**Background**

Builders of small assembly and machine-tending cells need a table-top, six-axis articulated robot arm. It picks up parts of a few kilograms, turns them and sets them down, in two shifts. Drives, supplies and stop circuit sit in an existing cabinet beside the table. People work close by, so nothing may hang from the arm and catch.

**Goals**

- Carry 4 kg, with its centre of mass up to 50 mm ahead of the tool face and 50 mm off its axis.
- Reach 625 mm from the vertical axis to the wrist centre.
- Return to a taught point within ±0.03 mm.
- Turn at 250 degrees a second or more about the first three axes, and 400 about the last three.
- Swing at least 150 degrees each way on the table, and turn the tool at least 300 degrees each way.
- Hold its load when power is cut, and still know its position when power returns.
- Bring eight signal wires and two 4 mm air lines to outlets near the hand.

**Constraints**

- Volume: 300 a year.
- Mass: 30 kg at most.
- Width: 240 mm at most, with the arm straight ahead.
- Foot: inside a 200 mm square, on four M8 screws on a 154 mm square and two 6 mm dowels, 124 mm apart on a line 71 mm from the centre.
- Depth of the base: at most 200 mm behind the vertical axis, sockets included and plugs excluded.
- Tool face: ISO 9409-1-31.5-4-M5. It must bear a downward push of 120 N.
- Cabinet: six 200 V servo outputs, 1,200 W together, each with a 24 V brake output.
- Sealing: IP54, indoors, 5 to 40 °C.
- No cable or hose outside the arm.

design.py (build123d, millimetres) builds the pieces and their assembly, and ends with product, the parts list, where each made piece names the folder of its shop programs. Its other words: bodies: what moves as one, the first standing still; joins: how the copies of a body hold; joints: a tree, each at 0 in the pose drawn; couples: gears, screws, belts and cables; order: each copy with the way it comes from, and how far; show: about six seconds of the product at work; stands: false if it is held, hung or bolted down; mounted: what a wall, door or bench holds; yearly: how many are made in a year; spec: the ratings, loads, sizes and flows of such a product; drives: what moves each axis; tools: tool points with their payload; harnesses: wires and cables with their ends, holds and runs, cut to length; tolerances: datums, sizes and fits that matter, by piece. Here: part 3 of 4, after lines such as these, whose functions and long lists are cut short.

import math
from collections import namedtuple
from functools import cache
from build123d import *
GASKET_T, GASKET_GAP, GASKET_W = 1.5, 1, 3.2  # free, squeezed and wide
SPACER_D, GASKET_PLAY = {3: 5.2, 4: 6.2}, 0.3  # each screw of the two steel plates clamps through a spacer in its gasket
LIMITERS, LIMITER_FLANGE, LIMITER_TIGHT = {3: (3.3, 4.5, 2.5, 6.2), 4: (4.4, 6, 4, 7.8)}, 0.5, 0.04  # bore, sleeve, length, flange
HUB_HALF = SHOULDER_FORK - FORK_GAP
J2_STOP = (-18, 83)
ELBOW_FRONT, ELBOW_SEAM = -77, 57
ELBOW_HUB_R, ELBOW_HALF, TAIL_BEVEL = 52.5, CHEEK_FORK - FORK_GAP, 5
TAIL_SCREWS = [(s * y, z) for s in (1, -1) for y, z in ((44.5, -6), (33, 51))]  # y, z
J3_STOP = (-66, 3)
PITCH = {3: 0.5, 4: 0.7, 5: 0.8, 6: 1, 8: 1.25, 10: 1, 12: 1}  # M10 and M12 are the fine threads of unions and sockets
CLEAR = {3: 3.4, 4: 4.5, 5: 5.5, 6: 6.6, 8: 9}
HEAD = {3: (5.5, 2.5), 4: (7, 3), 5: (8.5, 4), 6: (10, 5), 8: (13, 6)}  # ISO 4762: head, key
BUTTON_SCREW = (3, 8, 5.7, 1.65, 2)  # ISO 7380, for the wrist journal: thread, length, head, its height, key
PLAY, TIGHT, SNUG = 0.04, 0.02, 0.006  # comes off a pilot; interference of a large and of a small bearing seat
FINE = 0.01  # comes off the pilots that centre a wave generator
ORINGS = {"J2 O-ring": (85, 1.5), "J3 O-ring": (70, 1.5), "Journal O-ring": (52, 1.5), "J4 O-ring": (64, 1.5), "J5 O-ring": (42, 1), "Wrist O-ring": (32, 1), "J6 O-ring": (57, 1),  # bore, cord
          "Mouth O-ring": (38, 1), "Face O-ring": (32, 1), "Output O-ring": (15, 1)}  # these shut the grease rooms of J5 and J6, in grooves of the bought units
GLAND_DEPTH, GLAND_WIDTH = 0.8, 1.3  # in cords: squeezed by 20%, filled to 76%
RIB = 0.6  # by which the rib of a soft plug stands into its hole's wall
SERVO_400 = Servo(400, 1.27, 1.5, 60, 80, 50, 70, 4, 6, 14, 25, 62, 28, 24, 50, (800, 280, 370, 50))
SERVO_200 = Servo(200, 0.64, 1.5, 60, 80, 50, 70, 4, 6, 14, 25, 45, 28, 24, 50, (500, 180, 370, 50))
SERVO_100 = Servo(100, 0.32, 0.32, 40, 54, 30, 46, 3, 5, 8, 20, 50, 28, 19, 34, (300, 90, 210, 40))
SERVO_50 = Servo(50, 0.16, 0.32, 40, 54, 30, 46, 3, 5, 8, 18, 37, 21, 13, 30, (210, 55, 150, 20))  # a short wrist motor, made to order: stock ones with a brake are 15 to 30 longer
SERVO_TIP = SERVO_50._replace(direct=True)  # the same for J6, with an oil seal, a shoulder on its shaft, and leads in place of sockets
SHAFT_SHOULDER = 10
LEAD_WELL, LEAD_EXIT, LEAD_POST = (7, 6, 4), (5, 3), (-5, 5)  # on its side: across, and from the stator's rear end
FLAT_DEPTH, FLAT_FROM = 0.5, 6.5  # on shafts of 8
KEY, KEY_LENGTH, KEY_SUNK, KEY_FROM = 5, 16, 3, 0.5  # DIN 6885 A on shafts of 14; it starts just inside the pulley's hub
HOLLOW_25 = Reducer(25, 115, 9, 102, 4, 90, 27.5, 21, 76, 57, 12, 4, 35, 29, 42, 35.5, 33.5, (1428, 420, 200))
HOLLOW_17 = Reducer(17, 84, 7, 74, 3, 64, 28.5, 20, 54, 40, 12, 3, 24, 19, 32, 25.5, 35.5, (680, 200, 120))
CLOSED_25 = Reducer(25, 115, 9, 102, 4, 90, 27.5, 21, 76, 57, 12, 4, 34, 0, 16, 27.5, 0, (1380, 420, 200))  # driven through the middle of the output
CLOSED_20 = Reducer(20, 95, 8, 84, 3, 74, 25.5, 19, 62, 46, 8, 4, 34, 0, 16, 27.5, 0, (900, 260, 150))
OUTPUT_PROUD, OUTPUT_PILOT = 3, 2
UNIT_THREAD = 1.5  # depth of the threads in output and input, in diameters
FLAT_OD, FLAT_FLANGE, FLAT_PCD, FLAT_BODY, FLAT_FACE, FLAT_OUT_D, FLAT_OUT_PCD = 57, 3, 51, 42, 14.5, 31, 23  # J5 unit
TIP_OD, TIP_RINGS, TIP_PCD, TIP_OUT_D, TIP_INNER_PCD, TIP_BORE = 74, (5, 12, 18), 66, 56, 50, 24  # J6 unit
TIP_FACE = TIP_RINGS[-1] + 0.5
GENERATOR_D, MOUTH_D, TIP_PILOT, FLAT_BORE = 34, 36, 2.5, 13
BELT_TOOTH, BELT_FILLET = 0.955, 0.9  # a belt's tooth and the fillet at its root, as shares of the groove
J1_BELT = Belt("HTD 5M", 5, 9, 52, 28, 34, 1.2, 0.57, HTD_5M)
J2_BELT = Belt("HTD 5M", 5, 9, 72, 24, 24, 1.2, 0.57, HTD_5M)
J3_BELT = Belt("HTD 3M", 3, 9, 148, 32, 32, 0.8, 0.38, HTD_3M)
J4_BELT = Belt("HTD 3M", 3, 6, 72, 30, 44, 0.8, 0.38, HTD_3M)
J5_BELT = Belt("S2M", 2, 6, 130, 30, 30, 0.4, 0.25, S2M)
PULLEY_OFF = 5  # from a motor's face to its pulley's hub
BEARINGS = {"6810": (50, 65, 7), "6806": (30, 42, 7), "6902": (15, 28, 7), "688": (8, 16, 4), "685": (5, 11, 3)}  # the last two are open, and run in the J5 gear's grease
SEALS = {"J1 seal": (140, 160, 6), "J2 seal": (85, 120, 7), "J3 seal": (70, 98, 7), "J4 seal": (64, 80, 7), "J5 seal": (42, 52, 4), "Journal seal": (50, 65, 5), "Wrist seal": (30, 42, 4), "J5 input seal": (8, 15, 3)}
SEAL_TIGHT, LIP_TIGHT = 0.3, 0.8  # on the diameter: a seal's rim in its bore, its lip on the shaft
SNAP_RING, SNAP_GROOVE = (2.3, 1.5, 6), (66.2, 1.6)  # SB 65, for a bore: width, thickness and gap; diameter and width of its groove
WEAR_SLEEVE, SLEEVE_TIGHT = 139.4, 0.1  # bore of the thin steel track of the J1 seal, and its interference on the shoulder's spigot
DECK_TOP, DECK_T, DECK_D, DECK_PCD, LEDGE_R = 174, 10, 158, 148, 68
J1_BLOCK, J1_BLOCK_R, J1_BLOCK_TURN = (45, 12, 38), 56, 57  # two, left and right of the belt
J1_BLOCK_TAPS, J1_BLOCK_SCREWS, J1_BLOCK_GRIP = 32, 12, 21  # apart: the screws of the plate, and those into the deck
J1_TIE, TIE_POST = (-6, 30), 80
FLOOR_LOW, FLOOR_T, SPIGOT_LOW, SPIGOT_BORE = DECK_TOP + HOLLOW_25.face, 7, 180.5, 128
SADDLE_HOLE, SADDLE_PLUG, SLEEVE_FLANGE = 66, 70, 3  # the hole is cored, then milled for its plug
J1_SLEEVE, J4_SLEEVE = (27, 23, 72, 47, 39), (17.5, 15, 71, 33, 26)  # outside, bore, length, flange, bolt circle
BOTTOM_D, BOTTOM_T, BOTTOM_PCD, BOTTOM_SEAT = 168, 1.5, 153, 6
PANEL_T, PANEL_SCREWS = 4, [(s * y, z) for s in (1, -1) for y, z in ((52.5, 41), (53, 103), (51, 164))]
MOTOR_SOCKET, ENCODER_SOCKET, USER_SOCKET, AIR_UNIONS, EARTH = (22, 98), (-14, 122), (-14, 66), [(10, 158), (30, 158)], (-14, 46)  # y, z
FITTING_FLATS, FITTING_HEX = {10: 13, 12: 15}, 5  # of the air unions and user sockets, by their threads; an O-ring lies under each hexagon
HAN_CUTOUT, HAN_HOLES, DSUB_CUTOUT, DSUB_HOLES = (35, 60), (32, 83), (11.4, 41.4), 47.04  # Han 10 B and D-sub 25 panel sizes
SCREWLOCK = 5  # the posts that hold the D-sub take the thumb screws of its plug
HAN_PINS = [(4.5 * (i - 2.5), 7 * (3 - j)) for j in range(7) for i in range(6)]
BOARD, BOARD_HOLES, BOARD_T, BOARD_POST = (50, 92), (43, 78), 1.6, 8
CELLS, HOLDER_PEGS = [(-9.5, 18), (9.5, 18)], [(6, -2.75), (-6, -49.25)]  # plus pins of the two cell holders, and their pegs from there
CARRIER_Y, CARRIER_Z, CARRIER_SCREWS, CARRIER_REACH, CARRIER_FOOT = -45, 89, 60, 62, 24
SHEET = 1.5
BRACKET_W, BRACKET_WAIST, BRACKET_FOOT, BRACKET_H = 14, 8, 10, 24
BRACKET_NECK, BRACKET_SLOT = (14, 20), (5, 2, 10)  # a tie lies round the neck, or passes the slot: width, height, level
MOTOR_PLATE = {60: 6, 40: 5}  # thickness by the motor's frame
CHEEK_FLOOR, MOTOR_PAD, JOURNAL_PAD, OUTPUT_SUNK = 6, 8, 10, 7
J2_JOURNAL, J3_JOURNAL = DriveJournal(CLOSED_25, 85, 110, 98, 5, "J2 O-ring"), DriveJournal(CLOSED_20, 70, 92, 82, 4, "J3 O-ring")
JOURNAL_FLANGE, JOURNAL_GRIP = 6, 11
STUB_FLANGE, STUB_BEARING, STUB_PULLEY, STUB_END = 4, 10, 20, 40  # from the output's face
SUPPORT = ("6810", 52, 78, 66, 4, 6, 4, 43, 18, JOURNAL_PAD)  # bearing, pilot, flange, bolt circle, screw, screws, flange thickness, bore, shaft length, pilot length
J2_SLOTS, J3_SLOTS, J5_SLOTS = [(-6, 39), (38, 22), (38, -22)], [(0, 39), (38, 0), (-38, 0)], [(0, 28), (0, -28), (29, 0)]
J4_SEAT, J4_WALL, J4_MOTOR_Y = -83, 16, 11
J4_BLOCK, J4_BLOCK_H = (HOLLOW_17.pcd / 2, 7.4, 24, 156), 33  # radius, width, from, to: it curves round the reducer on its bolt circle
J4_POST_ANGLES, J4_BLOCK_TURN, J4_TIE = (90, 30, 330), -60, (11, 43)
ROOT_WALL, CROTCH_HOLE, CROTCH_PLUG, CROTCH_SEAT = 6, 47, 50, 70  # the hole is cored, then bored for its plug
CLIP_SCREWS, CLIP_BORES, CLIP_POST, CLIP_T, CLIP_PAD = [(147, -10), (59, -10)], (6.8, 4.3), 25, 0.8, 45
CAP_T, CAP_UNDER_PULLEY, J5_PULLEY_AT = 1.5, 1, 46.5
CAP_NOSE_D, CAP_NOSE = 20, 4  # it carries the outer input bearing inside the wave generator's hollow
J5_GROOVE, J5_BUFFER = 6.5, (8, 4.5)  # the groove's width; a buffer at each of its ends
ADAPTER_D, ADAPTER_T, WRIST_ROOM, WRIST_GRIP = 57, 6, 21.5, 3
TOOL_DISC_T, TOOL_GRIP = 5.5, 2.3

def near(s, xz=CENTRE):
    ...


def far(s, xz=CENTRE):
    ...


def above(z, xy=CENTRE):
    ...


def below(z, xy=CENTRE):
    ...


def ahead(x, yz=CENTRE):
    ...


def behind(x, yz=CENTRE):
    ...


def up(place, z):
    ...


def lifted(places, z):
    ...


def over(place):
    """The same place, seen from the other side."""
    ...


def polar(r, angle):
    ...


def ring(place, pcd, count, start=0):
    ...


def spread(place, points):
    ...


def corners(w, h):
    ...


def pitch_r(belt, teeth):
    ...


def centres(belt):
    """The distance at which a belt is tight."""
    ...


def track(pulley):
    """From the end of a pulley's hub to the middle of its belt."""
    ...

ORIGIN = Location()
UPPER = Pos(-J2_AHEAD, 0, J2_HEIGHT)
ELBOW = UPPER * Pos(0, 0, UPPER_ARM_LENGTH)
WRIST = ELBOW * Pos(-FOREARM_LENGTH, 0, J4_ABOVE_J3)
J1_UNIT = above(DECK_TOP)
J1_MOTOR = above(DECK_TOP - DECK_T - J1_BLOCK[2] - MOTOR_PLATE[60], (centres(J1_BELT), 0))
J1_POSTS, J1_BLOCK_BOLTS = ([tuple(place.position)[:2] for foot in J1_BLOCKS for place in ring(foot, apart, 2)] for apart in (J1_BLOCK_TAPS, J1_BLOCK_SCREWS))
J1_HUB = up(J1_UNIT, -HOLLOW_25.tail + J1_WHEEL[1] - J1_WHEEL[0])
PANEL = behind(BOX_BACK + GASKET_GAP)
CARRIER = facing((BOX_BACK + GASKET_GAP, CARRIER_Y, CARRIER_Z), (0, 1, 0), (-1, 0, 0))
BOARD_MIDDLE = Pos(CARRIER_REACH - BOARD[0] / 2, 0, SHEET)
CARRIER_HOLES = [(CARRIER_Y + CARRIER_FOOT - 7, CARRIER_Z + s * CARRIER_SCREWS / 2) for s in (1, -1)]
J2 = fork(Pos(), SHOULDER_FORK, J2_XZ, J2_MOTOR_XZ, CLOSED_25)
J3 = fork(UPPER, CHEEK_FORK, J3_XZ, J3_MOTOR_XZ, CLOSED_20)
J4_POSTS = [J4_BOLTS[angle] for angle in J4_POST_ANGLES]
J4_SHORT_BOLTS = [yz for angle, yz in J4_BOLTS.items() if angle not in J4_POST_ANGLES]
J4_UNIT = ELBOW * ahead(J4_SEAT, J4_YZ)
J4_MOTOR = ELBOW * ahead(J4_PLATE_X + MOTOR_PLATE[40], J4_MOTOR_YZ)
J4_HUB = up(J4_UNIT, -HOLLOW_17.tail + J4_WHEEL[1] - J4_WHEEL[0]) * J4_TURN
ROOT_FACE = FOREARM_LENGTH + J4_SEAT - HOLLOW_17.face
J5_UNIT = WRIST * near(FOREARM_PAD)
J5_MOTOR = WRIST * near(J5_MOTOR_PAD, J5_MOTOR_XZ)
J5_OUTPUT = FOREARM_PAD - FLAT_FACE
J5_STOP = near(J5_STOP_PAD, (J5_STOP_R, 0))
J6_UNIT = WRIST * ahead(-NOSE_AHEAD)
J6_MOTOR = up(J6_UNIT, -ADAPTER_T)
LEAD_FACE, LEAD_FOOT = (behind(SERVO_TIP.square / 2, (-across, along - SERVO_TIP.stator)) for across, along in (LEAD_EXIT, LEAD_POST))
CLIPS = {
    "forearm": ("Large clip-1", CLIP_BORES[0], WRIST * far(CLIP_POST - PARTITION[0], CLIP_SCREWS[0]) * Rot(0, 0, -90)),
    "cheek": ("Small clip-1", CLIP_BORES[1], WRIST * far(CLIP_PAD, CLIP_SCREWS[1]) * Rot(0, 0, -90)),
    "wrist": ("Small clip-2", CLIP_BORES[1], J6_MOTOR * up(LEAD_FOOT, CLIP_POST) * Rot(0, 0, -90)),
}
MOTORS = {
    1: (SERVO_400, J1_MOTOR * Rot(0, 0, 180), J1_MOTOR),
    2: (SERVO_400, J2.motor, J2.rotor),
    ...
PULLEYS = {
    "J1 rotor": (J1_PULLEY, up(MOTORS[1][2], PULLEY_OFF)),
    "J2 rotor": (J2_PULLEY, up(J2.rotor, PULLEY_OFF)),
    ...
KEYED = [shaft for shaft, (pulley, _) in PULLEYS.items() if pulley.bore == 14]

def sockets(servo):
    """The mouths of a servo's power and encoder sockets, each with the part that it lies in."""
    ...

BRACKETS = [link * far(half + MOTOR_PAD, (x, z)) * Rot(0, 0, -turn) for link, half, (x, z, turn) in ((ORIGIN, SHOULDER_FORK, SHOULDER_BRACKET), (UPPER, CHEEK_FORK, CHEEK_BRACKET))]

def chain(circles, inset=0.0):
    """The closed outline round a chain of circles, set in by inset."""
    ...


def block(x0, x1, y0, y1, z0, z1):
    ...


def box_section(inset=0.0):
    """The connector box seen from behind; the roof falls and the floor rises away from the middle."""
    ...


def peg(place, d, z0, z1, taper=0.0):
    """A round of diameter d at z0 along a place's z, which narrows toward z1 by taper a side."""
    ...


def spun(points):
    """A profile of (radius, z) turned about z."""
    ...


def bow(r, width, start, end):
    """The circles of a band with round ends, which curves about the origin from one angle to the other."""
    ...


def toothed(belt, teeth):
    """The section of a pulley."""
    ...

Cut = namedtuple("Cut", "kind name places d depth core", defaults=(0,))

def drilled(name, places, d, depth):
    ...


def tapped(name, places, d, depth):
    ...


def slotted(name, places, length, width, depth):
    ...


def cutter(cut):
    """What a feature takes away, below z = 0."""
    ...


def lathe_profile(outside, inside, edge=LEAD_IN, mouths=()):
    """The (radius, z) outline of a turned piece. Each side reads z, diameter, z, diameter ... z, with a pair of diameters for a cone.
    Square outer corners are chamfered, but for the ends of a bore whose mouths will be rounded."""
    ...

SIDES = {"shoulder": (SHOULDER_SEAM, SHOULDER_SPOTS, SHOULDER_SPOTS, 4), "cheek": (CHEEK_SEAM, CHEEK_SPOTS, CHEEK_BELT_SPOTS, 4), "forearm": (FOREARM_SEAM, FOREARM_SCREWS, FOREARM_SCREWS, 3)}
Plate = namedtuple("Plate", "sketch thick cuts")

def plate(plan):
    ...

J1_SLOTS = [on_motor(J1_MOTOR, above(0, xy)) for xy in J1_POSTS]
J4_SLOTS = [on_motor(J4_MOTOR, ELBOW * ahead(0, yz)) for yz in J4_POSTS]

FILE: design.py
def j1_block_plan():
    """From the deck's underside to the motor plate."""
    length, width, high = J1_BLOCK
    with BuildSketch() as blank:
        Rectangle(length, width)
    return Plate(blank.sketch, high, [
        tapped("motor plate screws", ring(above(high), J1_BLOCK_TAPS, 2), 4, 10),
        Cut("plunge", "screw heads", ring(above(high), J1_BLOCK_SCREWS, 2), 7.5, high - J1_BLOCK_GRIP),
        drilled("screws into the deck", ring(below(0), J1_BLOCK_SCREWS, 2), CLEAR[4], J1_BLOCK_GRIP + 1)])


def make_j1_motor_block():
    return plate(j1_block_plan())


def j4_block_plan():
    """From the elbow's front wall to the motor plate."""
    holes = [polar(J4_BLOCK[0], angle - J4_BLOCK_TURN) for angle in J4_POST_ANGLES]
    with BuildSketch() as blank:
        add(Face(chain(bow(*J4_BLOCK))))
    return Plate(blank.sketch, J4_BLOCK_H, [
        tapped("motor plate screws", spread(above(J4_BLOCK_H), holes), 3, 8),
        tapped("screws through the wall", [below(0, xy) for xy in holes], 3, 8)])


def make_j4_motor_block():
    return plate(j4_block_plan())


def bottom_plate_plan():
    with BuildSketch() as blank:
        Circle(BOTTOM_D / 2)
        with PolarLocations(BOTTOM_PCD / 2, 4, start_angle=45):
            Circle(CLEAR[3] / 2, mode=Mode.SUBTRACT)
    return Plate(blank.sketch, BOTTOM_T, [])


def make_bottom_plate():
    return plate(bottom_plate_plan())


HAN_SCREWS = spread(above(PANEL_T, MOTOR_SOCKET), corners(*HAN_HOLES))
DSUB_SCREWS = ring(above(PANEL_T, ENCODER_SOCKET), DSUB_HOLES, 2, 90)


def connector_plate_plan():
    with BuildSketch() as blank:
        add(box_section())
        with Locations(*PANEL_SCREWS):
            Circle(CLEAR[4] / 2, mode=Mode.SUBTRACT)
        with Locations(MOTOR_SOCKET):
            RectangleRounded(*HAN_CUTOUT, 2, mode=Mode.SUBTRACT)
        with Locations(ENCODER_SOCKET):
            RectangleRounded(*DSUB_CUTOUT, 2, mode=Mode.SUBTRACT)
    top, deep = above(PANEL_T), PANEL_T + 2
    return Plate(blank.sketch, PANEL_T, [
        tapped("encoder socket and carrier screws", [*DSUB_SCREWS, *spread(top, CARRIER_HOLES)], 3, deep), tapped("motor socket and earth screws", [*HAN_SCREWS, *spread(top, [EARTH])], 4, deep),
        tapped("air unions", spread(top, AIR_UNIONS), 10, deep), tapped("user socket", spread(top, [USER_SOCKET]), 12, deep)])


def make_connector_plate():
    return plate(connector_plate_plan())


def angle_section(back, foot, height):
    """A strip that lies from -back to foot and is bent up there, at a radius of its thickness."""
    face = Face(Wire.make_polygon([(-back, 0), (foot + SHEET, 0), (foot + SHEET, height), (foot, height), (foot, SHEET), (-back, SHEET)]))
    for corner, r in (((foot + SHEET, 0, 0), 2 * SHEET), ((foot, SHEET, 0), SHEET)):
        face = face.fillet_2d(r, [face.vertices().sort_by_distance(corner)[0]])
    return Plane.XZ * face


def make_cable_bracket():
    with BuildPart() as bracket:
        extrude(angle_section(BRACKET_W / 2 - 1, BRACKET_FOOT, BRACKET_H), amount=BRACKET_W / 2, both=True)
        Hole(CLEAR[4] / 2)
        with Locations(*((BRACKET_FOOT, s * BRACKET_W / 2, sum(BRACKET_NECK) / 2) for s in (1, -1))):
            Box(4 * SHEET, BRACKET_W - BRACKET_WAIST, BRACKET_NECK[1] - BRACKET_NECK[0], mode=Mode.SUBTRACT)
        with Locations((BRACKET_FOOT, 0, BRACKET_SLOT[2])):
            Box(4 * SHEET, *BRACKET_SLOT[:2], mode=Mode.SUBTRACT)
    return bracket.part


def make_board_carrier():
    """Its foot lies on the connector plate at x = 0."""
    with BuildPart() as carrier:
        extrude(angle_section(CARRIER_REACH, -SHEET, CARRIER_FOOT).mirror(Plane.YZ), amount=BOARD[1] / 2, both=True)
        with Locations(spread(BOARD_MIDDLE, corners(*BOARD_HOLES))):
            Hole(CLEAR[3] / 2)
        with Locations([ahead(0, (z - CARRIER_Z, y - CARRIER_Y)) for y, z in CARRIER_HOLES]):
            Hole(CLEAR[3] / 2, 2 * SHEET)
    return carrier.part

def make_battery_board():
    with BuildPart() as board:
        with BuildSketch():
            Rectangle(*BOARD)
            with Locations(*corners(*BOARD_HOLES)):
                Circle(1.6, mode=Mode.SUBTRACT)
            with Locations(*CELLS), Locations(*HOLDER_PEGS):
                Circle(1.3, mode=Mode.SUBTRACT)
        extrude(amount=BOARD_T)
    return board.part


# ================================================================ bought pieces
POWER_POCKET, SIGNAL_POCKET = (10.3, 7.3, 6.2), (10.4, 5.4, 4.7)  # for Micro-Fit 2x3 and DF11 2x4 plugs


def rod(d, z0, z1, mode=Mode.ADD, places=(ORIGIN,)):
    """Adds a round to the part that is being built, or cuts it out."""
    add([peg(place, d, z0, z1) for place in places], mode=mode)


def bore(d, z0, z1, places=(ORIGIN,)):
    rod(d, z0, z1, Mode.SUBTRACT, places)


def groove(face, oring):
    """Cuts an O-ring's groove into a face of the part that is being built."""
    d, cord = ORINGS[oring]
    add(peg(face, d + 2 * GLAND_WIDTH * cord, 0, -GLAND_DEPTH * cord) - peg(face, d, 0, -cord), mode=Mode.SUBTRACT)


def hexagon(flats, z):
    return Face(Wire.make_polygon([(*polar(flats / math.sqrt(3), 60 * k), z) for k in range(6)]))


def socket_pockets(servo, part):
    for (home, place), (w, h, deep) in zip(sockets(servo), (POWER_POCKET, SIGNAL_POCKET)):
        if home == part:
            add(block(-w / 2, w / 2, -h / 2, h / 2, 1, -deep).moved(place), mode=Mode.SUBTRACT)


def key_shape():
    """A parallel key in a shaft of 14 along z, from z = 0 on."""
    return cutter(slotted("", [], KEY_LENGTH, KEY, KEY)).moved(behind(7 - KEY_SUNK + KEY, (0, KEY_FROM + KEY_LENGTH / 2)) * Rot(0, 0, 90))


@cache
def make_stator(servo):
    with BuildPart() as case:
        with BuildSketch():
            Rectangle(servo.square, servo.square)
            Circle(servo.corner / 2, mode=Mode.INTERSECT)
        extrude(amount=-servo.stator)
        with BuildSketch(Plane.XY.offset(-servo.flange)):  # the corners are relieved for the screws
            with PolarLocations(servo.pcd / 2 + 5, 4, start_angle=45):
                SlotCenterToCenter(10, HEAD[servo.screw][0] + 1.5)
        extrude(amount=-servo.stator, mode=Mode.SUBTRACT)
        rod(servo.pilot - (FINE if servo.direct else PLAY), 0, 2.5)
        bore(CLEAR[servo.screw], 0, -servo.flange, ring(ORIGIN, servo.pcd, 4, 45))
        bore(servo.shaft + 0.1, 3, -servo.stator)
        bore(servo.square / 2 + 1, -9, -servo.stator)
        socket_pockets(servo, "stator")
        if servo.direct:
            bore(SHAFT_SHOULDER + 0.1, 3, -servo.stator)
            groove(ORIGIN, "Face O-ring")
            bore(4, 0, -STUD - 1.5, [LEAD_FOOT])
            with Locations(LEAD_FACE):
                Box(*LEAD_WELL[:2], 2 * LEAD_WELL[2], mode=Mode.SUBTRACT)
    return case.part


@cache
def make_rotor(servo):
    with BuildPart() as rotor:
        rod(servo.shaft, servo.reach, -servo.stator - servo.brake - 4)
        rod(servo.square / 2, -9.1, 0.1 - servo.stator)
        if servo.direct:
            rod(SHAFT_SHOULDER, FLAT_FROM, -10)
        if servo.shaft == 14:
            add(key_shape().moved(above(PULLEY_OFF)), mode=Mode.SUBTRACT)
        else:
            add(block(servo.shaft / 2 - FLAT_DEPTH, 9, -9, 9, FLAT_FROM, 30), mode=Mode.SUBTRACT)
            bore(3, servo.reach, servo.reach - 7)
    return rotor.part


@cache
def make_brake(servo):
    with BuildPart() as brake:
        rod(servo.square - (4 if servo.square == 60 else 2), -servo.stator, -servo.stator - servo.brake)
        chamfer(brake.edges().filter_by(GeomType.CIRCLE), 0.5)
        bore(servo.shaft + 0.1, 0, -200)
        socket_pockets(servo, "brake")
    return brake.part


@cache
def make_encoder(servo):
    top = -servo.stator - servo.brake
    with BuildPart() as cap:
        rod(servo.cap, top, top - servo.encoder)
        fillet(cap.edges().sort_by(Axis.Z)[0], 2)
        bore(servo.shaft + 1, top, top - 5)
        socket_pockets(servo, "encoder")
    return cap.part


def make_reducer_housing(unit):
    with BuildPart() as case:
        rod(unit.body - PLAY, -unit.depth, unit.face - OUTPUT_PROUD)
        chamfer(case.edges().filter_by(GeomType.CIRCLE), 0.8)
        rod(unit.od, 0, unit.flange)
        bore(CLEAR[unit.screw], 0, unit.flange, ring(ORIGIN, unit.pcd, 12))
        bore(unit.out_d + 0.1, 2, unit.face)  # the output turns in here, on its crossed rollers
        bore(unit.shaft + 0.1, 2, -unit.depth + (0 if unit.bore else 3))
    return case.part


def make_reducer_output(unit):
    with BuildPart() as disc:
        rod(unit.out_d - PLAY, 2.1, unit.face)
        chamfer(disc.edges().filter_by(GeomType.CIRCLE), 0.5)
        bore(unit.out_screw, unit.face, unit.face - UNIT_THREAD * unit.out_screw, ring(ORIGIN, unit.out_pcd, unit.out_n))
        bore(unit.shaft + 0.1, 0, unit.face)
    return disc.part


def input_end(unit):
    return below(-unit.tail) if unit.bore else above(unit.face)


def make_wave_generator(unit):
    with BuildPart() as shaft:
        if unit.bore:
            rod(unit.shaft, -unit.tail, unit.face - 1)
            rod(unit.in_d - PLAY, -unit.tail, -unit.depth - 0.1)
            bore(unit.bore, -unit.tail, unit.face)
        else:
            rod(unit.shaft, 3.1 - unit.depth, unit.face)
            bore(unit.in_d, unit.face, unit.face - 30)
        bore(3, 0, -UNIT_THREAD * 3, ring(input_end(unit), unit.in_pcd, 6))
    return shaft.part


def make_flat_housing():
    """The J5 unit: its flange lies on z = 0, its output looks down."""
    with BuildPart() as case:
        rod(FLAT_BODY - PLAY, 2 - FLAT_FACE, 0)
        chamfer(case.edges().sort_by(Axis.Z)[0], 0.8)
        rod(FLAT_OD, 0, FLAT_FLANGE)
        bore(CLEAR[3], 0, FLAT_FLANGE, ring(ORIGIN, FLAT_PCD, 6))
        bore(MOUTH_D, FLAT_FLANGE, -0.2)
        bore(GENERATOR_D + 0.1, 0, 5.4 - FLAT_FACE)
        bore(FLAT_OUT_D + 0.1, 0, -FLAT_FACE)
        groove(above(FLAT_FLANGE), "Mouth O-ring")
    return case.part


def make_flat_output():
    with BuildPart() as disc:
        rod(FLAT_OUT_D - PLAY, -FLAT_FACE, 5.3 - FLAT_FACE)
        bore(FLAT_BORE, 0, -FLAT_FACE)
        groove(below(-FLAT_FACE), "Output O-ring")
        bore(3, 0, -FLAT_FACE, ring(ORIGIN, FLAT_OUT_PCD, 6))
    return disc.part


def make_flat_generator():
    with BuildPart() as cam:
        rod(GENERATOR_D, 5.5 - FLAT_FACE, -0.6)
        bore(10, 0, -FLAT_FACE)
        bore(CAP_NOSE_D + 2, 0, -CAP_NOSE - 0.6)
    return cam.part


def make_tip_housing():
    """The J6 unit, bare on the wrist's nose: circular spline, flexspline rim and bearing ring."""
    with BuildPart() as case:
        for z0, z1 in zip((0, *TIP_RINGS), TIP_RINGS):
            add(spun(lathe_profile([z0, TIP_OD, z1], [z0, 0, z1], 0.3)))
        bore(CLEAR[3], 0, TIP_FACE, ring(ORIGIN, TIP_PCD, 8, 22.5))
        bore(3, TIP_RINGS[1], TIP_FACE, ring(ORIGIN, TIP_PCD, 8))  # the bearing ring's spare holes, between the screws
        bore(3, 0, 7, ring(ORIGIN, TIP_INNER_PCD, 4))
        bore(MOUTH_D, 0, TIP_PILOT + 0.2)
        groove(below(0), "Mouth O-ring")
        bore(GENERATOR_D + 0.1, 0, TIP_FACE)
        bore(TIP_OUT_D + 0.1, 9, TIP_FACE)
    return case.part


def make_tip_output():
    with BuildPart() as disc:
        rod(TIP_OUT_D, 9.1, TIP_FACE)
        bore(TIP_BORE, 0, TIP_FACE)
        bore(3, TIP_FACE, TIP_FACE - 7, ring(ORIGIN, TIP_INNER_PCD, 8, 22.5))
        groove(above(TIP_FACE), "Face O-ring")
    return disc.part


TIP_HUB = (FLAT_FROM - ADAPTER_T, SERVO_50.reach - ADAPTER_T + 0.2)


def make_tip_generator():
    """The end screw clamps its hub against the shoulder of the motor's shaft."""
    with BuildPart() as cam:
        rod(GENERATOR_D, TIP_PILOT + 0.5, 8.7)
        rod(14, *TIP_HUB)
        add(peg(ORIGIN, SERVO_50.shaft + FINE, 0, 20) & block(-9, SERVO_50.shaft / 2 - FLAT_DEPTH + 0.02, -9, 9, 0, 20), mode=Mode.SUBTRACT)
    return cam.part


@cache
def make_pulley(pulley):
    belt, low = pulley.belt, pulley.hub + pulley.rim
    r, top, teeth = pitch_r(belt, belt.driver) - belt.land, low + pulley.face + pulley.rim, toothed(belt, belt.driver)
    with BuildPart() as wheel:
        with BuildSketch(Plane.XY.offset(pulley.hub)):
            add(teeth)
        extrude(amount=pulley.rim + pulley.face)
        for flanged, z in zip(pulley.flanges, (pulley.hub, top - pulley.rim)):
            if flanged:
                rod(2 * r + belt.pitch, z, z + pulley.rim)
        if pulley.hub:
            rod(pulley.hub_d, 0, pulley.hub)
        bore(pulley.bore + 0.02, 0, top)
        if pulley.bore == 14:
            add(block(0, 7.3 - KEY_SUNK + KEY, -KEY / 2 - 0.01, KEY / 2 + 0.01, 0, top), mode=Mode.SUBTRACT)
        bore(pulley.screw, 0, 20, [behind(0, (0, pulley.screw_z))])
    return wheel.part


def make_belt(belt):
    """Round the joint's pulley at the origin and the motor's on +x."""
    r1, r2, span = pitch_r(belt, belt.driven), pitch_r(belt, belt.driver), centres(belt)
    lean = math.asin((r1 - r2) / span)
    wrap, run, length = r1 * (math.pi / 2 + lean), span * math.cos(lean), belt.teeth * belt.pitch

    def point(s, h):
        """s along the belt from the joint's end, upper half first; h outside the pitch line."""
        if s > length / 2:
            x, y = point(length - s, h)
            return x, -y
        if s < wrap:
            return -(r1 + h) * math.cos(s / r1), (r1 + h) * math.sin(s / r1)
        if s < wrap + run:
            return (r1 + h) * math.sin(lean) + (s - wrap) * math.cos(lean), (r1 + h) * math.cos(lean) - (s - wrap) * math.sin(lean)
        turn = math.pi / 2 - lean - (s - wrap - run) / r2
        return span + (r2 + h) * math.cos(turn), (r2 + h) * math.sin(turn)

    high, crown, blend = BELT_TOOTH * belt.groove.depth, BELT_TOOTH * belt.groove.root, BELT_FILLET * belt.groove.tip
    flank = [(crown + blend - u, blend - h) for u, h in (polar(blend, angle) for angle in (0, 45, 90))]
    form = [*((-u, h) for u, h in flank[::-1]), (0, high), *flank]
    teeth = [[point(length - k * belt.pitch - u, 0.02 - belt.land - h) for u, h in form] for k in range(belt.teeth)]
    lands = [Edge.make_line(a[-1], b[0]) for a, b in zip(teeth, teeth[1:] + teeth[:1])]
    opening = Face(Wire([edge for tooth, land in zip(teeth, lands) for edge in (*(Edge.make_three_point_arc(*tooth[j : j + 3]) for j in (0, 2, 4)), land)]))
    (ax, ay), (bx, by) = point(wrap, belt.back), point(wrap + run, belt.back)
    with BuildPart() as loop:
        with BuildSketch():
            with BuildLine():
                Line((ax, ay), (bx, by))
                ThreePointArc((bx, by), (span + r2 + belt.back, 0), (bx, -by))
                Line((bx, -by), (ax, -ay))
                ThreePointArc((ax, -ay), (-r1 - belt.back, 0), (ax, ay))
            make_face()
            add(opening, mode=Mode.SUBTRACT)
        extrude(amount=belt.width / 2, both=True)
    return loop.part


@cache
def make_ring(size, which):
    inner, outer, width = BEARINGS[size]
    race = inner + 0.32 * (outer - inner)
    with BuildPart() as race_ring:
        rod(race if which == "inner" else outer, 0, width)
        bore(inner if which == "inner" else race + 0.1, 0, width)
    return race_ring.part


@cache
def make_seal(name):
    """A lip seal, open toward z = 0."""
    r, big, w = (SEALS[name][0] - LIP_TIGHT) / 2, (SEALS[name][1] + SEAL_TIGHT) / 2, SEALS[name][2]
    with BuildPart() as seal:
        with BuildSketch(Plane.XZ):
            Polygon((big, 0), (big, w), (r + 1, w), (r, 0.4 * w), (r + 0.6, 0.2 * w), (r + 1.8, 0.2 * w), (r + 2.2, 0.7 * w), (big - 1.5, 0.7 * w), (big - 1.5, 0), align=None)
        revolve(axis=Axis.Z)
    return seal.part


@cache
def make_oring(name):
    d, cord = ORINGS[name]
    with BuildPart() as oring:
        Torus((d + cord) / 2, cord / 2)
    return oring.part


def gland(face, name):
    return up(face, -GLAND_DEPTH * ORINGS[name][1] / 2)


@cache
def make_screw(d, length):
    head, key = HEAD[d]
    with BuildPart() as screw:
        add(spun(lathe_profile([-length, d, 0, head, d], [-length, 0, d], d / 10)))
        extrude(hexagon(key, d), amount=-0.55 * d, mode=Mode.SUBTRACT)
    return screw.part


@cache
def make_button_screw():
    """The wrist's leads sweep over these heads."""
    d, length, head, high, key = BUTTON_SCREW
    with BuildPart() as screw:
        with BuildSketch(Plane.XZ):
            with BuildLine():
                outline = Polyline((0.6 * key, high), (0, high), (0, -length), (d / 2, -length), (d / 2, 0), (head / 2, 0), (head / 2, d / 10))
                RadiusArc(outline @ 1, outline @ 0, -d)
            make_face()
        revolve()
        extrude(hexagon(key, high), amount=-d / 3, mode=Mode.SUBTRACT)
    return screw.part


@cache
def make_set_screw(d):
    with BuildPart() as screw:
        rod(d, 0, -SET_SCREW)
        extrude(hexagon(d / 2, 0), amount=-d / 2, mode=Mode.SUBTRACT)
    return screw.part


SET_SCREW, SEAL_T = 5, 0.5
WASHER = {3: (3.2, 7, 0.5), 4: (4.3, 9, 0.8), "large": (3.2, 9, 0.8), "lock": (4.3, 8, 0.5), "seal 3": (3.1, 5.8, SEAL_T),
          "spacer 3": (3.2, SPACER_D[3], GASKET_GAP), "spacer 4": (4.2, SPACER_D[4], GASKET_GAP), "wear sleeve": (WEAR_SLEEVE, SEALS["J1 seal"][0], 6)}
LUG = 0.9  # the earth wire's ring terminal
STUD = 6  # of a male standoff


@cache
def make_washer(size):
    inner, outer, thick = WASHER[size]
    with BuildPart() as washer:
        rod(outer, 0, thick)
        bore(inner, 0, thick)
    return washer.part


@cache
def make_limiter(d):
    """It stands on the casting at z = 0."""
    hole, sleeve, length, flange = LIMITERS[d]
    with BuildPart() as limiter:
        rod(sleeve, 0, length)
        rod(flange, length, length + LIMITER_FLANGE)
        bore(hole, 0, length + LIMITER_FLANGE)
    return limiter.part


@cache
def make_snap_ring():
    width, thick, gap = SNAP_RING
    with BuildPart() as snap_ring:
        rod(SNAP_GROOVE[0], 0, -thick)
        bore(SNAP_GROOVE[0] - 2 * width, 0, -thick)
        add(block(0, SNAP_GROOVE[0], -gap / 2, gap / 2, 0, -thick), mode=Mode.SUBTRACT)
    return snap_ring.part


def make_j5_buffer():
    with BuildPart() as buffer:
        rod(J5_BUFFER[0] + SEAL_TIGHT, 0, -J5_BUFFER[1])
    return buffer.part


@cache
def make_standoff(d, length, male):
    with BuildPart() as post:
        extrude(hexagon(HEAD[d][0], 0), amount=length)
        if male:
            rod(d, 0, -STUD)
        bore(d, length, max(length - 12, 1) if male else 0)
    return post.part


@cache
def make_key():
    with BuildPart() as key:
        add(key_shape())
    return key.part


def clip_eye(d):
    return far(0, (d / 2 + 6, d / 2 + CLIP_T))


def make_clip(d):
    """A P-clip, its two tabs under a screw at the origin."""
    with BuildPart() as clip:
        add(block(-4.5, d / 2 + 6, -4.5, 4.5, 0, 2 * CLIP_T))
        rod(d + 2 * CLIP_T - 0.02, -4.5, 4.5, places=[clip_eye(d)])
        bore(d, -5, 5, [clip_eye(d)])
        Hole(CLEAR[4] / 2)
    return clip.part


def make_plug(d, grip):
    """A rubber blanking plug, its rim on z = 0; its rib is squeezed by a fifth of the wall."""
    with BuildPart() as plug:
        rod(d + 3, 0, 1.5)
        rod(d, 0, -grip)
        rod(d + 2 * RIB, -2.2, -3.6)
        bore(d - 5, 0, -grip)
    return plug.part


def make_motor_socket():
    """Bulkhead housing of size 10 B with a 42-pole insert and a locking lever's pins."""
    with BuildPart() as socket:
        with BuildSketch():
            RectangleRounded(43, 93, 4)
        extrude(amount=4)
        with BuildSketch():
            RectangleRounded(43, 73, 5)
        extrude(amount=28)
        with BuildSketch(Plane.XY.offset(16)):
            RectangleRounded(35, 65, 2)
        extrude(amount=12, mode=Mode.SUBTRACT)
        with BuildSketch():
            RectangleRounded(HAN_CUTOUT[0] - 1, HAN_CUTOUT[1] - 3, 2)
        extrude(amount=-SOCKET_TAIL)
        bore(CLEAR[4], 0, 4, spread(ORIGIN, corners(*HAN_HOLES)))
        rod(1.6, 16, 24, places=spread(ORIGIN, HAN_PINS))
        rod(5, -41, 41, places=[far(0, (0, 14))])
    return socket.part


SOCKET_TAIL = 9


def make_encoder_socket():
    with BuildPart() as socket:
        with BuildSketch():
            RectangleRounded(12.5, 53, 1)
        extrude(amount=1)
        bore(3.1, 0, 1, ring(ORIGIN, DSUB_HOLES, 2, 90))
        with BuildSketch() as shell:
            Polygon((4.5, 19.8), (-4.5, 18.2), (-4.5, -18.2), (4.5, -19.8), align=None)
            fillet(shell.vertices(), 2.5)
            offset(amount=-0.5, mode=Mode.SUBTRACT)
        extrude(amount=7)
        add(block(-5.3, 5.3, -20, 20, 0, -SOCKET_TAIL))
        add(block(-2.7, 2.7, -16.2, 16.2, SIGNAL_POCKET[2] - SOCKET_TAIL, -SOCKET_TAIL), mode=Mode.SUBTRACT)  # for a DF11 2x15 plug
    return socket.part


@cache
def make_panel_fitting(thread, mouth):
    """An M12 socket or a push-in union, screwed through a wall."""
    with BuildPart() as fitting:
        extrude(hexagon(FITTING_FLATS[thread], 0), amount=FITTING_HEX)
        rod(thread, -SOCKET_TAIL, 11)
        bore(mouth, 11, 3 if thread == 12 else -SOCKET_TAIL)
    return fitting.part


# ================================================================ screws and other small parts
def motor_screws(axis):
    servo, case, _ = MOTORS[axis]
    return ring(over(up(case, -servo.flange)), servo.pcd, 4, 45)


def cover_seats(name, link, which):
    seam, spots, belt_spots, screw = SIDES[which]
    return {f"{name} {kind} cover": (screw, name, [link * at(seam, spot[:2]) for spot in places]) for kind, at, places in (("belt", near, belt_spots), ("cable", far, spots))}


# Cover: thread, body, places on the casting
COVER_SEATS = {**cover_seats("shoulder", ORIGIN, "shoulder"), **cover_seats("upper arm", UPPER, "cheek"),
               "elbow cover": (3, "elbow", [ELBOW * behind(ELBOW_SEAM, yz) for yz in TAIL_SCREWS]), **cover_seats("forearm", WRIST, "forearm")}
PLATE_WASHERS = {
    1: [over(place) for place in spread(J1_MOTOR, J1_SLOTS)],
    2: spread(up(J2.motor, MOTOR_PLATE[60]), J2_SLOTS),
    3: spread(up(J3.motor, MOTOR_PLATE[60]), J3_SLOTS),
    4: [over(place) for place in spread(J4_MOTOR, J4_SLOTS)],
    5: spread(up(J5_MOTOR, MOTOR_PLATE[40]), J5_SLOTS),
}
BOARD_POSTS = spread(CARRIER * BOARD_MIDDLE, corners(*BOARD_HOLES))
J1_FLOOR, J4_FLOOR = above(FLOOR_LOW + FLOOR_T), WRIST * ahead(ROOT_FACE - ROOT_WALL)


def fork_screws(name, joint, journal, fixed, hub):
    unit = journal.unit
    return {
        f"{name} reducer": (unit.screw, 16, hub, ring(up(joint.unit, unit.flange), unit.pcd, 12)),
        f"{name} shaft": (3, 8, f"{name} input", ring(up(joint.input, STUB_FLANGE), unit.in_pcd, 6)),
        f"{name} output": (4, 16, fixed, ring(up(joint.output, JOURNAL_GRIP), unit.out_pcd, unit.out_n)),
        f"{name} drive journal": (journal.screw, 16, fixed, ring(up(joint.output, OUTPUT_SUNK + JOURNAL_PAD + JOURNAL_FLANGE), journal.pcd, 8, 22.5)),
        f"{name} support": (4, 12, fixed, ring(up(joint.support, JOURNAL_PAD + SUPPORT[6]), SUPPORT[3], SUPPORT[5])),
    }


# All are of class 12.9 with a zinc flake coat. In metal they take medium thread locker, which also seals the holes tapped through;
# those of the plastic covers have a dry locking patch. The J1 and J4 outputs take a driver 250 long, through the plugged holes.
# In aluminium they are tightened to 1.2 N m (M3), 2.8 (M4) and 5.5 (M5); cover screws to half of that.
# Those in the steel outputs of the reducers carry the joints' torque by friction, on degreased faces: 2 N m (M3) and 4.5 (M4).
# What they hold: thread, length, body, places under the heads
SCREWS = {
    "J1 reducer": (4, 16, "base", ring(up(J1_UNIT, HOLLOW_25.flange), HOLLOW_25.pcd, 12)),
    "J1 pulley": (3, 12, "J1 input", ring(over(J1_HUB), HOLLOW_25.in_pcd, 6)),
    "J1 blocks": (4, 30, "base", [below(DECK_TOP - DECK_T - J1_BLOCK_GRIP, xy) for xy in J1_BLOCK_BOLTS]),
    "J1 motor": (4, 12, "base", motor_screws(1)),
    "J1 plate": (4, 14, "base", lifted(PLATE_WASHERS[1], WASHER[4][2])),
    "deck": (5, 20, "base", ring(J1_UNIT, DECK_PCD, 8, 22.5)),
    "bottom": (3, 8, "base", ring(below(BOTTOM_SEAT - GASKET_GAP - BOTTOM_T), BOTTOM_PCD, 4, 45)),
    "panel": (4, 12, "base", spread(up(PANEL, PANEL_T), PANEL_SCREWS)),
    "motor socket": (4, 8, "base", [PANEL * up(place, 4) for place in HAN_SCREWS]),
    "carrier": (3, 5, "base", [over(place) for place in spread(up(PANEL, -SHEET), CARRIER_HOLES)]),
    "board posts": (3, 5, "base", [over(place) for place in lifted(BOARD_POSTS, -SHEET)]),
    "board": (3, 5, "base", lifted(BOARD_POSTS, BOARD_POST + BOARD_T)),
    "J1 output": (4, 12, "shoulder", ring(J1_FLOOR, HOLLOW_25.out_pcd, HOLLOW_25.out_n)),
    "J1 sleeve": (3, 8, "shoulder", ring(up(J1_FLOOR, SLEEVE_FLANGE), J1_SLEEVE[4], 2, 90)),
    **fork_screws("J2", J2, J2_JOURNAL, "shoulder", "upper arm"),
    "J2 motor": (4, 12, "shoulder", motor_screws(2)),
    "J2 plate": (4, 14, "shoulder", lifted(PLATE_WASHERS[2], WASHER[4][2])),
    "J2 bracket": (4, 8, "shoulder", [up(BRACKETS[0], SHEET)]),
    "J2 stop": (8, 12, "upper arm", [UPPER * far(HUB_HALF, J2_STOP)]),
    **fork_screws("J3", J3, J3_JOURNAL, "upper arm", "elbow"),
    "J3 motor": (4, 12, "upper arm", motor_screws(3)),
    "J3 plate": (4, 14, "upper arm", lifted(PLATE_WASHERS[3], WASHER[4][2])),
    "J3 bracket": (4, 8, "upper arm", [up(BRACKETS[1], SHEET)]),
    "J3 stop": (6, 12, "elbow", [ELBOW * far(ELBOW_HALF, J3_STOP)]),
    "J4 reducer": (3, 16, "elbow", [ELBOW * ahead(J4_SEAT - HOLLOW_17.flange, yz) for yz in J4_SHORT_BOLTS]),
    "J4 block": (3, 30, "elbow", [ELBOW * ahead(J4_SEAT - HOLLOW_17.flange - SEAL_T, yz) for yz in J4_POSTS]),
    "J4 pulley": (3, 10, "J4 input", ring(over(J4_HUB), HOLLOW_17.in_pcd, 6)),
    "J4 motor": (3, 10, "elbow", motor_screws(4)),
    "J4 plate": (3, 12, "elbow", lifted(PLATE_WASHERS[4], WASHER[3][2])),
    "J4 output": (3, 10, "forearm", ring(J4_FLOOR, HOLLOW_17.out_pcd, HOLLOW_17.out_n)),
    "J4 sleeve": (3, 8, "forearm", ring(up(J4_FLOOR, SLEEVE_FLANGE), J4_SLEEVE[4], 2, 90)),
    "J5 reducer": (3, 10, "forearm", ring(up(J5_UNIT, FLAT_FLANGE + CAP_T), FLAT_PCD, 6)),
    "J5 stop": (5, 14, "forearm", [WRIST * J5_STOP]),
    "J5 motor": (3, 10, "forearm", motor_screws(5)),
    "J5 plate": (3, 12, "forearm", lifted(PLATE_WASHERS[5], WASHER[3][2])),
    "clips": (4, 8, "forearm", [up(CLIPS[hold][2], 2 * CLIP_T) for hold in ("forearm", "cheek")]),
    "wrist clip": (4, 8, "wrist", [up(CLIPS["wrist"][2], 2 * CLIP_T)]),
    "J5 output": (3, 8, "wrist", ring(WRIST * far(WRIST_GRIP - J5_OUTPUT), FLAT_OUT_PCD, 6)),
    "J6 motor": (3, 10, "wrist", motor_screws(6)),
    "J6 adapter": (3, 12, "wrist", ring(over(J6_MOTOR), TIP_INNER_PCD, 4)),
    "J6 reducer": (3, 25, "wrist", ring(up(J6_UNIT, TIP_RINGS[-1]), TIP_PCD, 8, 22.5)),
    "J6 generator": (3, 6, "J6 rotor", [up(J6_UNIT, TIP_HUB[1] + WASHER["large"][2])]),
    "tool flange": (3, 8, "flange", ring(up(J6_UNIT, TIP_FACE + TOOL_GRIP), TIP_INNER_PCD, 8, 22.5)),
    **{cover: (d, {3: 8, 4: 12}[d], body, lifted(places, LIMITERS[d][2] + LIMITER_FLANGE)) for cover, (d, body, places) in COVER_SEATS.items()},
}


def screws_of(d, length):
    return [place * make_screw(d, length) for size in SCREWS.values() if size[:2] == (d, length) for place in size[3]]


def screws(job):
    """The names of the screws that do one job."""
    d, length = SCREWS[job][:2]
    jobs = [name for name, size in SCREWS.items() if size[:2] == (d, length) for _ in size[3]]
    return [f"Screw M{d}x{length}-{k + 1}" for k, name in enumerate(jobs) if name == job]


def limiters_of(d):
    return [place * make_limiter(d) for size, _, places in COVER_SEATS.values() if size == d for place in places]


def limiters(cover):
    """The names of the limiters in one cover."""
    d = COVER_SEATS[cover][0]
    homes = [name for name, (size, _, places) in COVER_SEATS.items() if size == d for _ in places]
    return [f"Limiter M{d}-{k + 1}" for k, name in enumerate(homes) if name == cover]


def set_screws(d):
    tip = {4: 7 - KEY_SUNK + KEY, 3: 4 - FLAT_DEPTH}[d]
    return [place * behind(tip + SET_SCREW, (0, pulley.screw_z)) * make_set_screw(d) for pulley, place in PULLEYS.values() if pulley.screw == d]


def copies(piece, first, last=None):
    return [f"{piece}-{k}" for k in range(first, (last or first) + 1)]


# ================================================================ product
def threads(places, d, depth, male=False):
    return [{"male": male, "d": d, "pitch": PITCH[d], "from": xyz(place), "to": xyz(up(place, -depth))} for place in places]


def xyz(place):
    return [round(v, 3) for v in place.position]


def way(place, local=(0, 0, 1)):
    return [round(v, 4) for v in (place * Pos(*local)).position - place.position]


def made(material, finish, *names, **more):
    return {name: {"folder": name.lower().replace(" ", "_"), "material": material, "finish": finish, **more} for name in names}


def bought(name, material, finish, grams, **more):
    return {"bought": name, "material": material, "finish": finish, "grams": grams, **more}


def servo_name(servo, part):
    return f"{part} {servo.watts} W{' direct' if servo.direct else ''}"


def servo_pieces(servo):
    name = f"AC servo motor {servo.watts} W 200 V, {servo.square} mm frame, {servo.torque} N m, 3000 to {MOTOR_RPM} rpm, with 24 V brake of {servo.holding} N m and multi-turn absolute encoder"
    name += f", short {'build' if servo.watts == 50 else 'shaft'} made to order, {servo.stator + servo.brake + servo.encoder} long, shaft {servo.shaft} x {servo.reach}"
    if servo.direct:
        name += f" with shoulder {SHAFT_SHOULDER}, oil seal, flying leads and an M4 hole for their clamp"
    end = {"threads": threads([above(servo.reach)], 3, 7)} if servo.shaft == 8 else {}
    post = {"threads": threads([LEAD_FOOT], 4, STUD + 1.5)} if servo.direct else {}
    looks = (("Stator", "aluminium", "black paint", post), ("Rotor", "steel", "bright steel", end), ("Brake", "steel", "dark grey paint", {}), ("Encoder", "PBT-GF30", "black plastic", {}))
    return {servo_name(servo, part): bought(name, material, finish, grams, **more) for (part, material, finish, more), grams in zip(looks, servo.grams)}


def reducer_pieces(axis, name, grams, housing=(), output=(), generator=()):
    parts = (("reducer housing", housing), ("reducer output", output), ("wave generator", generator))
    return {f"J{axis} {part}": bought(f"strain wave reducer, {name}", "alloy steel", "bright steel", mass, threads=list(holes)) for (part, holes), mass in zip(parts, grams)}


def unit_pieces(axis, unit, rating):
    kind = "hollow unit" if unit.bore else "closed unit"
    return reducer_pieces(axis, f"{kind} {unit.size}, {RATIOS[axis]} to 1, {rating} N m", unit.grams, (),
                          threads(ring(above(unit.face), unit.out_pcd, unit.out_n), unit.out_screw, UNIT_THREAD * unit.out_screw), threads(ring(input_end(unit), unit.in_pcd, 6), 3, UNIT_THREAD * 3))


def pulley_name(shaft):
    return f"{shaft.removesuffix(' rotor')} pulley"


def pulley_piece(p):
    flanges = {(True, True): "two flanges", (True, False): "inner flange only", (False, True): "outer flange only", (False, False): "no flanges"}[p.flanges]
    return bought(f"timing pulley {p.belt.kind}, {p.belt.driver} teeth, {p.belt.width} mm belt, bore {p.bore}, {flanges}", "aluminium 6061", "aluminium",
                  round((p.belt.driver * p.belt.pitch) ** 2 * track(p) / 4400), threads=threads([behind(max(p.hub_d / 2, 8.5), (0, p.screw_z))], p.screw, 4.5))


def standoff_piece(d, length, male):
    ends = threads([above(length)], d, min(12, length - 1)) + threads([ORIGIN], d, STUD, True) if male else threads([above(length)], d, length)
    return {f"Standoff M{d}x{length}": bought(f"hexagon standoff M{d} x {length}, {'male and female' if male else 'tapped through'}", "steel", "zinc steel", round(length * d * d / 55, 1), threads=ends)}


RATIOS = {1: 80, 2: 100, 3: 100, 4: 50, 5: 80, 6: 50}
TURNS = {axis: ratio + 1 if axis in (2, 3) else -ratio for axis, ratio in RATIOS.items()}  # of the input for one of the joint; at J2 and J3 the housing turns
LIMITS = {1: (87, 137, 5600), 2: (108, 157, 5600), 3: (49, 82, 6500), 4: (26, 34, 7300), 5: (7.7, 16, 8500), 6: (4.8, 12, 8500)}  # reducers: largest average and repeated peak N m, input rpm
MOTOR_RPM, MOTOR_PEAK, EFFICIENCY = 6000, 3, 0.63  # peak in rated torques; efficiency of belt and reducer

BELTS = {1: J1_BELT, 2: J2_BELT, 3: J3_BELT, 4: J4_BELT, 5: J5_BELT}
WHITE, NAVY = "#f2f2f0 paint", "#28335f paint"
BAYS = [f"{link} {kind}" for link in ("Shoulder", "Upper arm", "Forearm") for kind in ("belt", "cable")]
PIECES = {
    **made("aluminium A356", NAVY, "Base"),  # all castings are A356-T6
    **made("aluminium A356", WHITE, "Shoulder", "Upper arm", "Elbow housing", "Forearm", "Wrist body"),
    **made("PC-ABS", "#f2f2f0 plastic", "Elbow cover", *(f"{bay} cover" for bay in BAYS)),
    **made("TPE", "#28335f plastic", "Forearm cap"),
    **made("foam", "#e4e4e0 plastic", "Elbow gasket", "Shoulder gasket", "Upper arm belt gasket", "Upper arm cable gasket", "Forearm gasket"),
    **made("rubber NBR", "#e4e4e0 plastic", "J2 buffer"),
    **made("foam", "black rubber", "Box gasket", "Bottom gasket", "J1 stop pad"),
    **made("aluminium 6061-T6", "aluminium", "J1 deck", "J1 motor block", "J4 motor block", "J5 bearing cap", "J6 motor adapter"),
    **made("aluminium 7075-T6", "aluminium", "J2 drive journal", "J3 drive journal", "J1 hollow pulley", "J4 hollow pulley"),
    **made("steel C45", "blackened steel", "Support journal", "Wrist journal", "Input shaft", "J5 input shaft"),
    **made("mild steel S235", "zinc steel", "J1 stop"),  # from hot-rolled bar, for its stretch
    **made("stainless steel 303", "stainless steel", "Tool flange"),
    **made("acetal (POM)", "white plastic", "J1 cable sleeve", "J4 cable sleeve"),
    **made("aluminium 6061-T6", "aluminium", *(f"J{axis} motor plate" for axis in BELTS)),
    **made("steel DC01", "zinc steel", "Bottom plate", "Board carrier"),
    **made("steel DC01", "black paint", "Cable bracket"),  # nylon powder
    **made("mild steel S235", NAVY, "Connector plate"),
    **made("FR4", "green plastic", "Battery board"),
    **servo_pieces(SERVO_400), **servo_pieces(SERVO_200), **servo_pieces(SERVO_100), **servo_pieces(SERVO_50), **servo_pieces(SERVO_TIP),
    **unit_pieces(1, HOLLOW_25, 63), **unit_pieces(2, CLOSED_25, 67), **unit_pieces(3, CLOSED_20, 40), **unit_pieces(4, HOLLOW_17, 16),
    **reducer_pieces(5, f"flat unit 14 made to order, {FLAT_OD} x {FLAT_FACE + FLAT_FLANGE}, 80 to 1, 5.4 N m", (88, 22, 40), output=threads(ring(below(-FLAT_FACE), FLAT_OUT_PCD, 6), 3, 5.3)),
    **reducer_pieces(6, "flat unit 14, 50 to 1, 3.7 N m", (210, 100, 40), threads(ring(below(0), TIP_INNER_PCD, 4), 3, 7), threads(ring(above(TIP_FACE), TIP_INNER_PCD, 8, 22.5), 3, 7)),
    **{f"J{axis} belt": bought(f"timing belt {b.kind}, {b.width} wide, endless, {b.teeth * b.pitch} long", "rubber", "black rubber", round(b.teeth * b.pitch**2 * b.width / 1350, 1), flexible=True) for axis, b in BELTS.items()},
    **{pulley_name(shaft): pulley_piece(pulley) for shaft, (pulley, _) in PULLEYS.items()},
    **{f"Bearing 6902 {which}": {"bought": "BEARING 6902"} for which in ("inner", "outer")},
    **{f"Bearing {size} {which}": bought("thin section bearing {} x {} x {}, radial, {}".format(*BEARINGS[size], kind), "bearing steel", "bright steel", grams)
       for size, kind, grams in (("6810", "2RS, C3", 26), ("6806", "2RS", 12), ("688", "open", 1.6), ("685", "open", 0.6)) for which in ("inner", "outer")},
    **{name: bought("shaft seal {} x {} x {}, NBR, made to size".format(*size), "rubber NBR", "black rubber", round((size[1] ** 2 - size[0] ** 2) * size[2] / 900)) for name, size in SEALS.items()},
    **{name: {"bought": "ORING {}x{}".format(*size)} for name, size in ORINGS.items()},
    **{f"Screw M{d}x{length}": {"bought": f"ISO4762 M{d}x{length}", "finish": "zinc steel"} for d, length, _, _ in SCREWS.values()},
    **{f"Set screw M{d}": {"bought": f"ISO4026 M{d}x{SET_SCREW}"} for d in (3, 4)},
    **{f"Washer M{d}": {"bought": f"ISO7089 M{d}"} for d in (3, 4)},
    **{f"Spacer M{d}": bought("spacer ring {} x {} x {}".format(*WASHER[f"spacer {d}"]), "steel", "zinc steel", 0.1) for d in (3, 4)},
    "Wear sleeve": bought("shaft wear sleeve {} x {} x {}, ground".format(*WASHER["wear sleeve"]), "stainless steel", "stainless steel", 6),
    **{f"Limiter M{d}": bought("knurled compression limiter {} x {} x {} with a flange of {}".format(*size), "steel", "zinc steel", grams) for (d, size), grams in zip(LIMITERS.items(), (0.2, 0.5))},
    "Snap ring": bought("snap ring SB 65 for a bore, {} x {}".format(*SNAP_RING), "spring steel", "blackened steel", 5.3, flexible=True),  # it is sprung shut to go in
    "J5 buffer": bought("round buffer for a hole of {} x {}, urethane rubber 90 Shore A".format(*J5_BUFFER), "rubber", "black rubber", 0.3),
    "Sealing washer M3": bought("sealing washer {} x {} x {}, steel faced with NBR".format(*WASHER["seal 3"]), "steel", "black rubber", 0.1),
    "Large washer": bought("large washer ISO 7093 M3", "steel", "zinc steel", 0.3),
    "Button screw": {"bought": "ISO7380 M{}x{}".format(*BUTTON_SCREW), "finish": "zinc steel"},
    "Earth screw": {"bought": "ISO4762 M4x6", "finish": "zinc steel"},
    "Earth washer": {"bought": "ISO7089 M4"},
    "Earth lock washer": bought("toothed lock washer DIN 6797 M4", "steel", "zinc steel", 0.1),
    "Key": bought("parallel key DIN 6885 A 5 x 5 x 16", "steel C45", "bright steel", 3),
    **standoff_piece(4, TIE_POST, True), **standoff_piece(4, CLIP_POST, True),
    **standoff_piece(3, SCREWLOCK, True), **standoff_piece(3, BOARD_POST, False),
    **{name: bought(f"cable P-clip for a bundle of {d}", "PA6", "black plastic", round(d / 16, 1)) for name, d in zip(("Large clip", "Small clip"), CLIP_BORES)},
    "Saddle plug": bought(f"rubber blanking plug for a hole of {SADDLE_PLUG}", "rubber", "#e4e4e0 plastic", 10),
    "Crotch plug": bought(f"rubber blanking plug for a hole of {CROTCH_PLUG}", "rubber", "#e4e4e0 plastic", 6),
    "Motor socket": bought("heavy-duty bulkhead socket, size 10 B, 42 poles, 250 V 10 A, with its flange gasket", "aluminium", "grey paint", 150),
    "Encoder socket": bought("sealed D-sub 25 panel socket with its flange gasket and a 2 x 15 header behind, whose last six pins go to the shell and to pin 25", "steel", "zinc steel", 12),
    "User socket": bought("M12 panel socket with O-ring and leads, 8 pins, 30 V 2 A", "brass", "nickel", 12, threads=threads([ORIGIN], 12, SOCKET_TAIL, True)),
    "Air union": bought("push-in bulkhead union for 4 mm tube, M10 x 1 with O-ring", "brass", "nickel", 8, threads=threads([ORIGIN], 10, SOCKET_TAIL, True)),
}

LINKS = ["base", "shoulder", "upper arm", "elbow", "forearm", "wrist", "flange"]
AXES = {1: J1_UNIT, 2: UPPER * near(0), 3: ELBOW * near(0), 4: J4_UNIT, 5: WRIST * near(0), 6: J6_UNIT}
RANGES = {1: [-170, 170], 2: [-95, 135], 3: [-205, 60], 4: [-185, 185], 5: [-120, 120], 6: [-350, 350]}  # J2, J3 and J5: + is forward and down
# Stops: J1 at 172 each way, lug on the yielding pin; J2 at -96, knee on pad; J5 at 122 each way, screw on the buffers of its groove.
# Screw on cheek, for slow overruns and released brakes: J2 at 138, J3 at 63 and -207. J4 and J6 turn more than once round, and end in the controller.


def rating(axis):
    """What motor and reducer both bear at the joint, in N m and degrees a second."""
    torque, (average, peak, rpm), turns = MOTORS[axis][0].torque, LIMITS[axis], abs(TURNS[axis])
    belt = BELTS[axis].driven / BELTS[axis].driver if axis in BELTS else 1
    steady = torque * belt * turns * EFFICIENCY
    return {"rated": min(math.floor(10 * steady) / 10, average), "peak": min(math.floor(MOTOR_PEAK * steady), peak), "speed": 5 * math.floor(6 * min(MOTOR_RPM / belt, rpm) / turns / 5)}


def servo_part(axis, part):
    return f"{servo_name(MOTORS[axis][0], part)}-{2 if axis == 2 else 1}"


def servo_parts(axis):
    return [servo_part(axis, part) for part in ("Stator", "Brake", "Encoder", "Rotor")]


def reducer_parts(axis):
    return [f"J{axis} {part}-1" for part in ("reducer housing", "reducer output", "wave generator")]


def bearing(size, k=1):
    return [f"Bearing {size} inner-{k}", f"Bearing {size} outer-{k}"]


def pulley_parts(shaft):
    """Pulley, set screw and, on shafts of 14, key."""
    wheel = f"{pulley_name(shaft)}-1"
    if shaft in KEYED:
        return [wheel, f"Set screw M4-{KEYED.index(shaft) + 1}", f"Key-{KEYED.index(shaft) + 1}"]
    return [wheel, f"Set screw M3-{list(PULLEYS).index(shaft) - len(KEYED) + 1}"]


WASHERS = {1: copies("Washer M4", 1, 4), 2: copies("Washer M4", 5, 7), 3: copies("Washer M4", 8, 10), 4: copies("Washer M3", 1, 3), 5: copies("Washer M3", 4, 6)}
GASKETS = {"Shoulder": copies("Shoulder gasket", 1, 2), "Upper arm": ["Upper arm belt gasket-1", "Upper arm cable gasket-1"], "Forearm": copies("Forearm gasket", 1, 2)}


def covers(link):
    return [f"{link} belt cover-1", f"{link} cable cover-1", *GASKETS[link]]


def drive(axis):
    return [*servo_parts(axis)[:3], f"J{axis} motor plate-1", f"J{axis} belt-1", *WASHERS[axis]]


def journals(axis):
    return [f"J{axis} drive journal-1", f"J{axis} reducer output-1", f"Support journal-{axis - 1}", f"Bearing 6902 outer-{axis - 1}", f"Bearing 6810 inner-{axis - 1}",
            f"J{axis} O-ring-1", f"Journal O-ring-{axis - 1}"]


def hub(axis):
    return [f"J{axis} reducer housing-1", f"J{axis} seal-1", f"Journal seal-{axis - 1}", f"Bearing 6810 outer-{axis - 1}", f"Snap ring-{axis - 1}"]


BODIES = {
    "base": ["Base-1", *drive(1)],
    "shoulder": ["Shoulder-1", "J1 reducer output-1", "J1 cable sleeve-1", "Wear sleeve-1", "Saddle plug-1", "J2 buffer-1", "Cable bracket-1", *covers("Shoulder"), *drive(2), *journals(2)],
    "upper arm": ["Upper arm-1", "Cable bracket-2", *hub(2), *covers("Upper arm"), *drive(3), *journals(3)],
    "elbow": ["Elbow housing-1", "Elbow cover-1", "Elbow gasket-1", "J4 reducer housing-1", "J4 O-ring-1", "J4 motor block-1", *copies("Sealing washer M3", 1, 3), "Standoff M4x80-2", *hub(3), *drive(4)],
    "forearm": ["Forearm-1", "J4 reducer output-1", "J4 seal-1", "J4 cable sleeve-1", "Crotch plug-1", "Forearm cap-1", "User socket-2", *copies("Air union", 3, 4), "Standoff M4x25-1",
                "Large clip-1", "Small clip-1", "J5 reducer housing-1", "J5 O-ring-1", "Wrist O-ring-1", "J5 bearing cap-1", "J5 input seal-1", "Mouth O-ring-1",
                "Bearing 688 outer-1", "Wrist journal-1", *copies("Button screw", 1, 4), "Bearing 6806 inner-1", *covers("Forearm"), *drive(5)],
    "wrist": ["Wrist body-1", "J5 reducer output-1", "J5 seal-1", "Wrist seal-1", "Bearing 6806 outer-1", "Bearing 685 outer-1", "J6 motor adapter-1", "J6 O-ring-1", "J6 reducer housing-1",
              "Output O-ring-1", "Mouth O-ring-2", "Face O-ring-1", *copies("J5 buffer", 1, 2), "Standoff M4x25-2", "Small clip-2", *servo_parts(6)[:3]],
    "flange": ["Tool flange-1", "J6 reducer output-1", "Face O-ring-2"],
    **{f"J{axis} input": [f"J{axis} wave generator-1", f"J{axis} hollow pulley-1"] for axis in (1, 4)},
    **{f"J{axis} input": [f"J{axis} wave generator-1", f"Input shaft-{axis - 1}", f"Bearing 6902 inner-{axis - 1}", *pulley_parts(f"J{axis} input")] for axis in (2, 3)},
    "J5 input": ["J5 wave generator-1", "J5 input shaft-1", "Bearing 688 inner-1", "Bearing 685 inner-1", *pulley_parts("J5 input")],
    **{f"J{axis} rotor": [servo_part(axis, "Rotor"), *pulley_parts(f"J{axis} rotor")] for axis in BELTS},
    "J6 rotor": [servo_part(6, "Rotor"), "J6 wave generator-1", "Large washer-1"],
}
for job, (_, _, body, _) in SCREWS.items():
    BODIES[body] += screws(job)
for cover, (_, body, _) in COVER_SEATS.items():
    BODIES[body] += limiters(cover)

PRESSED = {
    "Base-1": ["J1 seal-1", "J1 stop-1", "J1 stop pad-1"],
    "Shoulder-1": ["Saddle plug-1", "Wear sleeve-1"],
    "Upper arm-1": hub(2)[1:4],
    "Elbow housing-1": hub(3)[1:4],
    "Forearm-1": ["J4 seal-1", "Crotch plug-1", "Forearm cap-1"],
    "Wrist body-1": ["J5 seal-1", "Wrist seal-1", "Bearing 6806 outer-1", *copies("J5 buffer", 1, 2)],
    **{f"Input shaft-{k}": [f"Bearing 6902 inner-{k}"] for k in (1, 2)},
    "J5 input shaft-1": ["J5 wave generator-1", "Bearing 688 inner-1", "Bearing 685 inner-1"],
    "J5 bearing cap-1": ["J5 input seal-1"],
    **{f"{cover.capitalize()}-1": limiters(cover) for cover in COVER_SEATS},
}


def hinge(name, on, place, **more):
    return {"name": name, "type": "hinge", "on": on, "moves": name, "at": xyz(place), "axis": way(place), **more}


JOINTS = [
    *(hinge(f"J{axis}", LINKS[axis - 1], place, moves=LINKS[axis], range=RANGES[axis]) for axis, place in AXES.items()),
    *(hinge(f"J{axis} input", LINKS[axis - 1], AXES[axis]) for axis in BELTS),
    *(hinge(f"J{axis} rotor", LINKS[axis - 1], MOTORS[axis][2]) for axis in AXES),
]
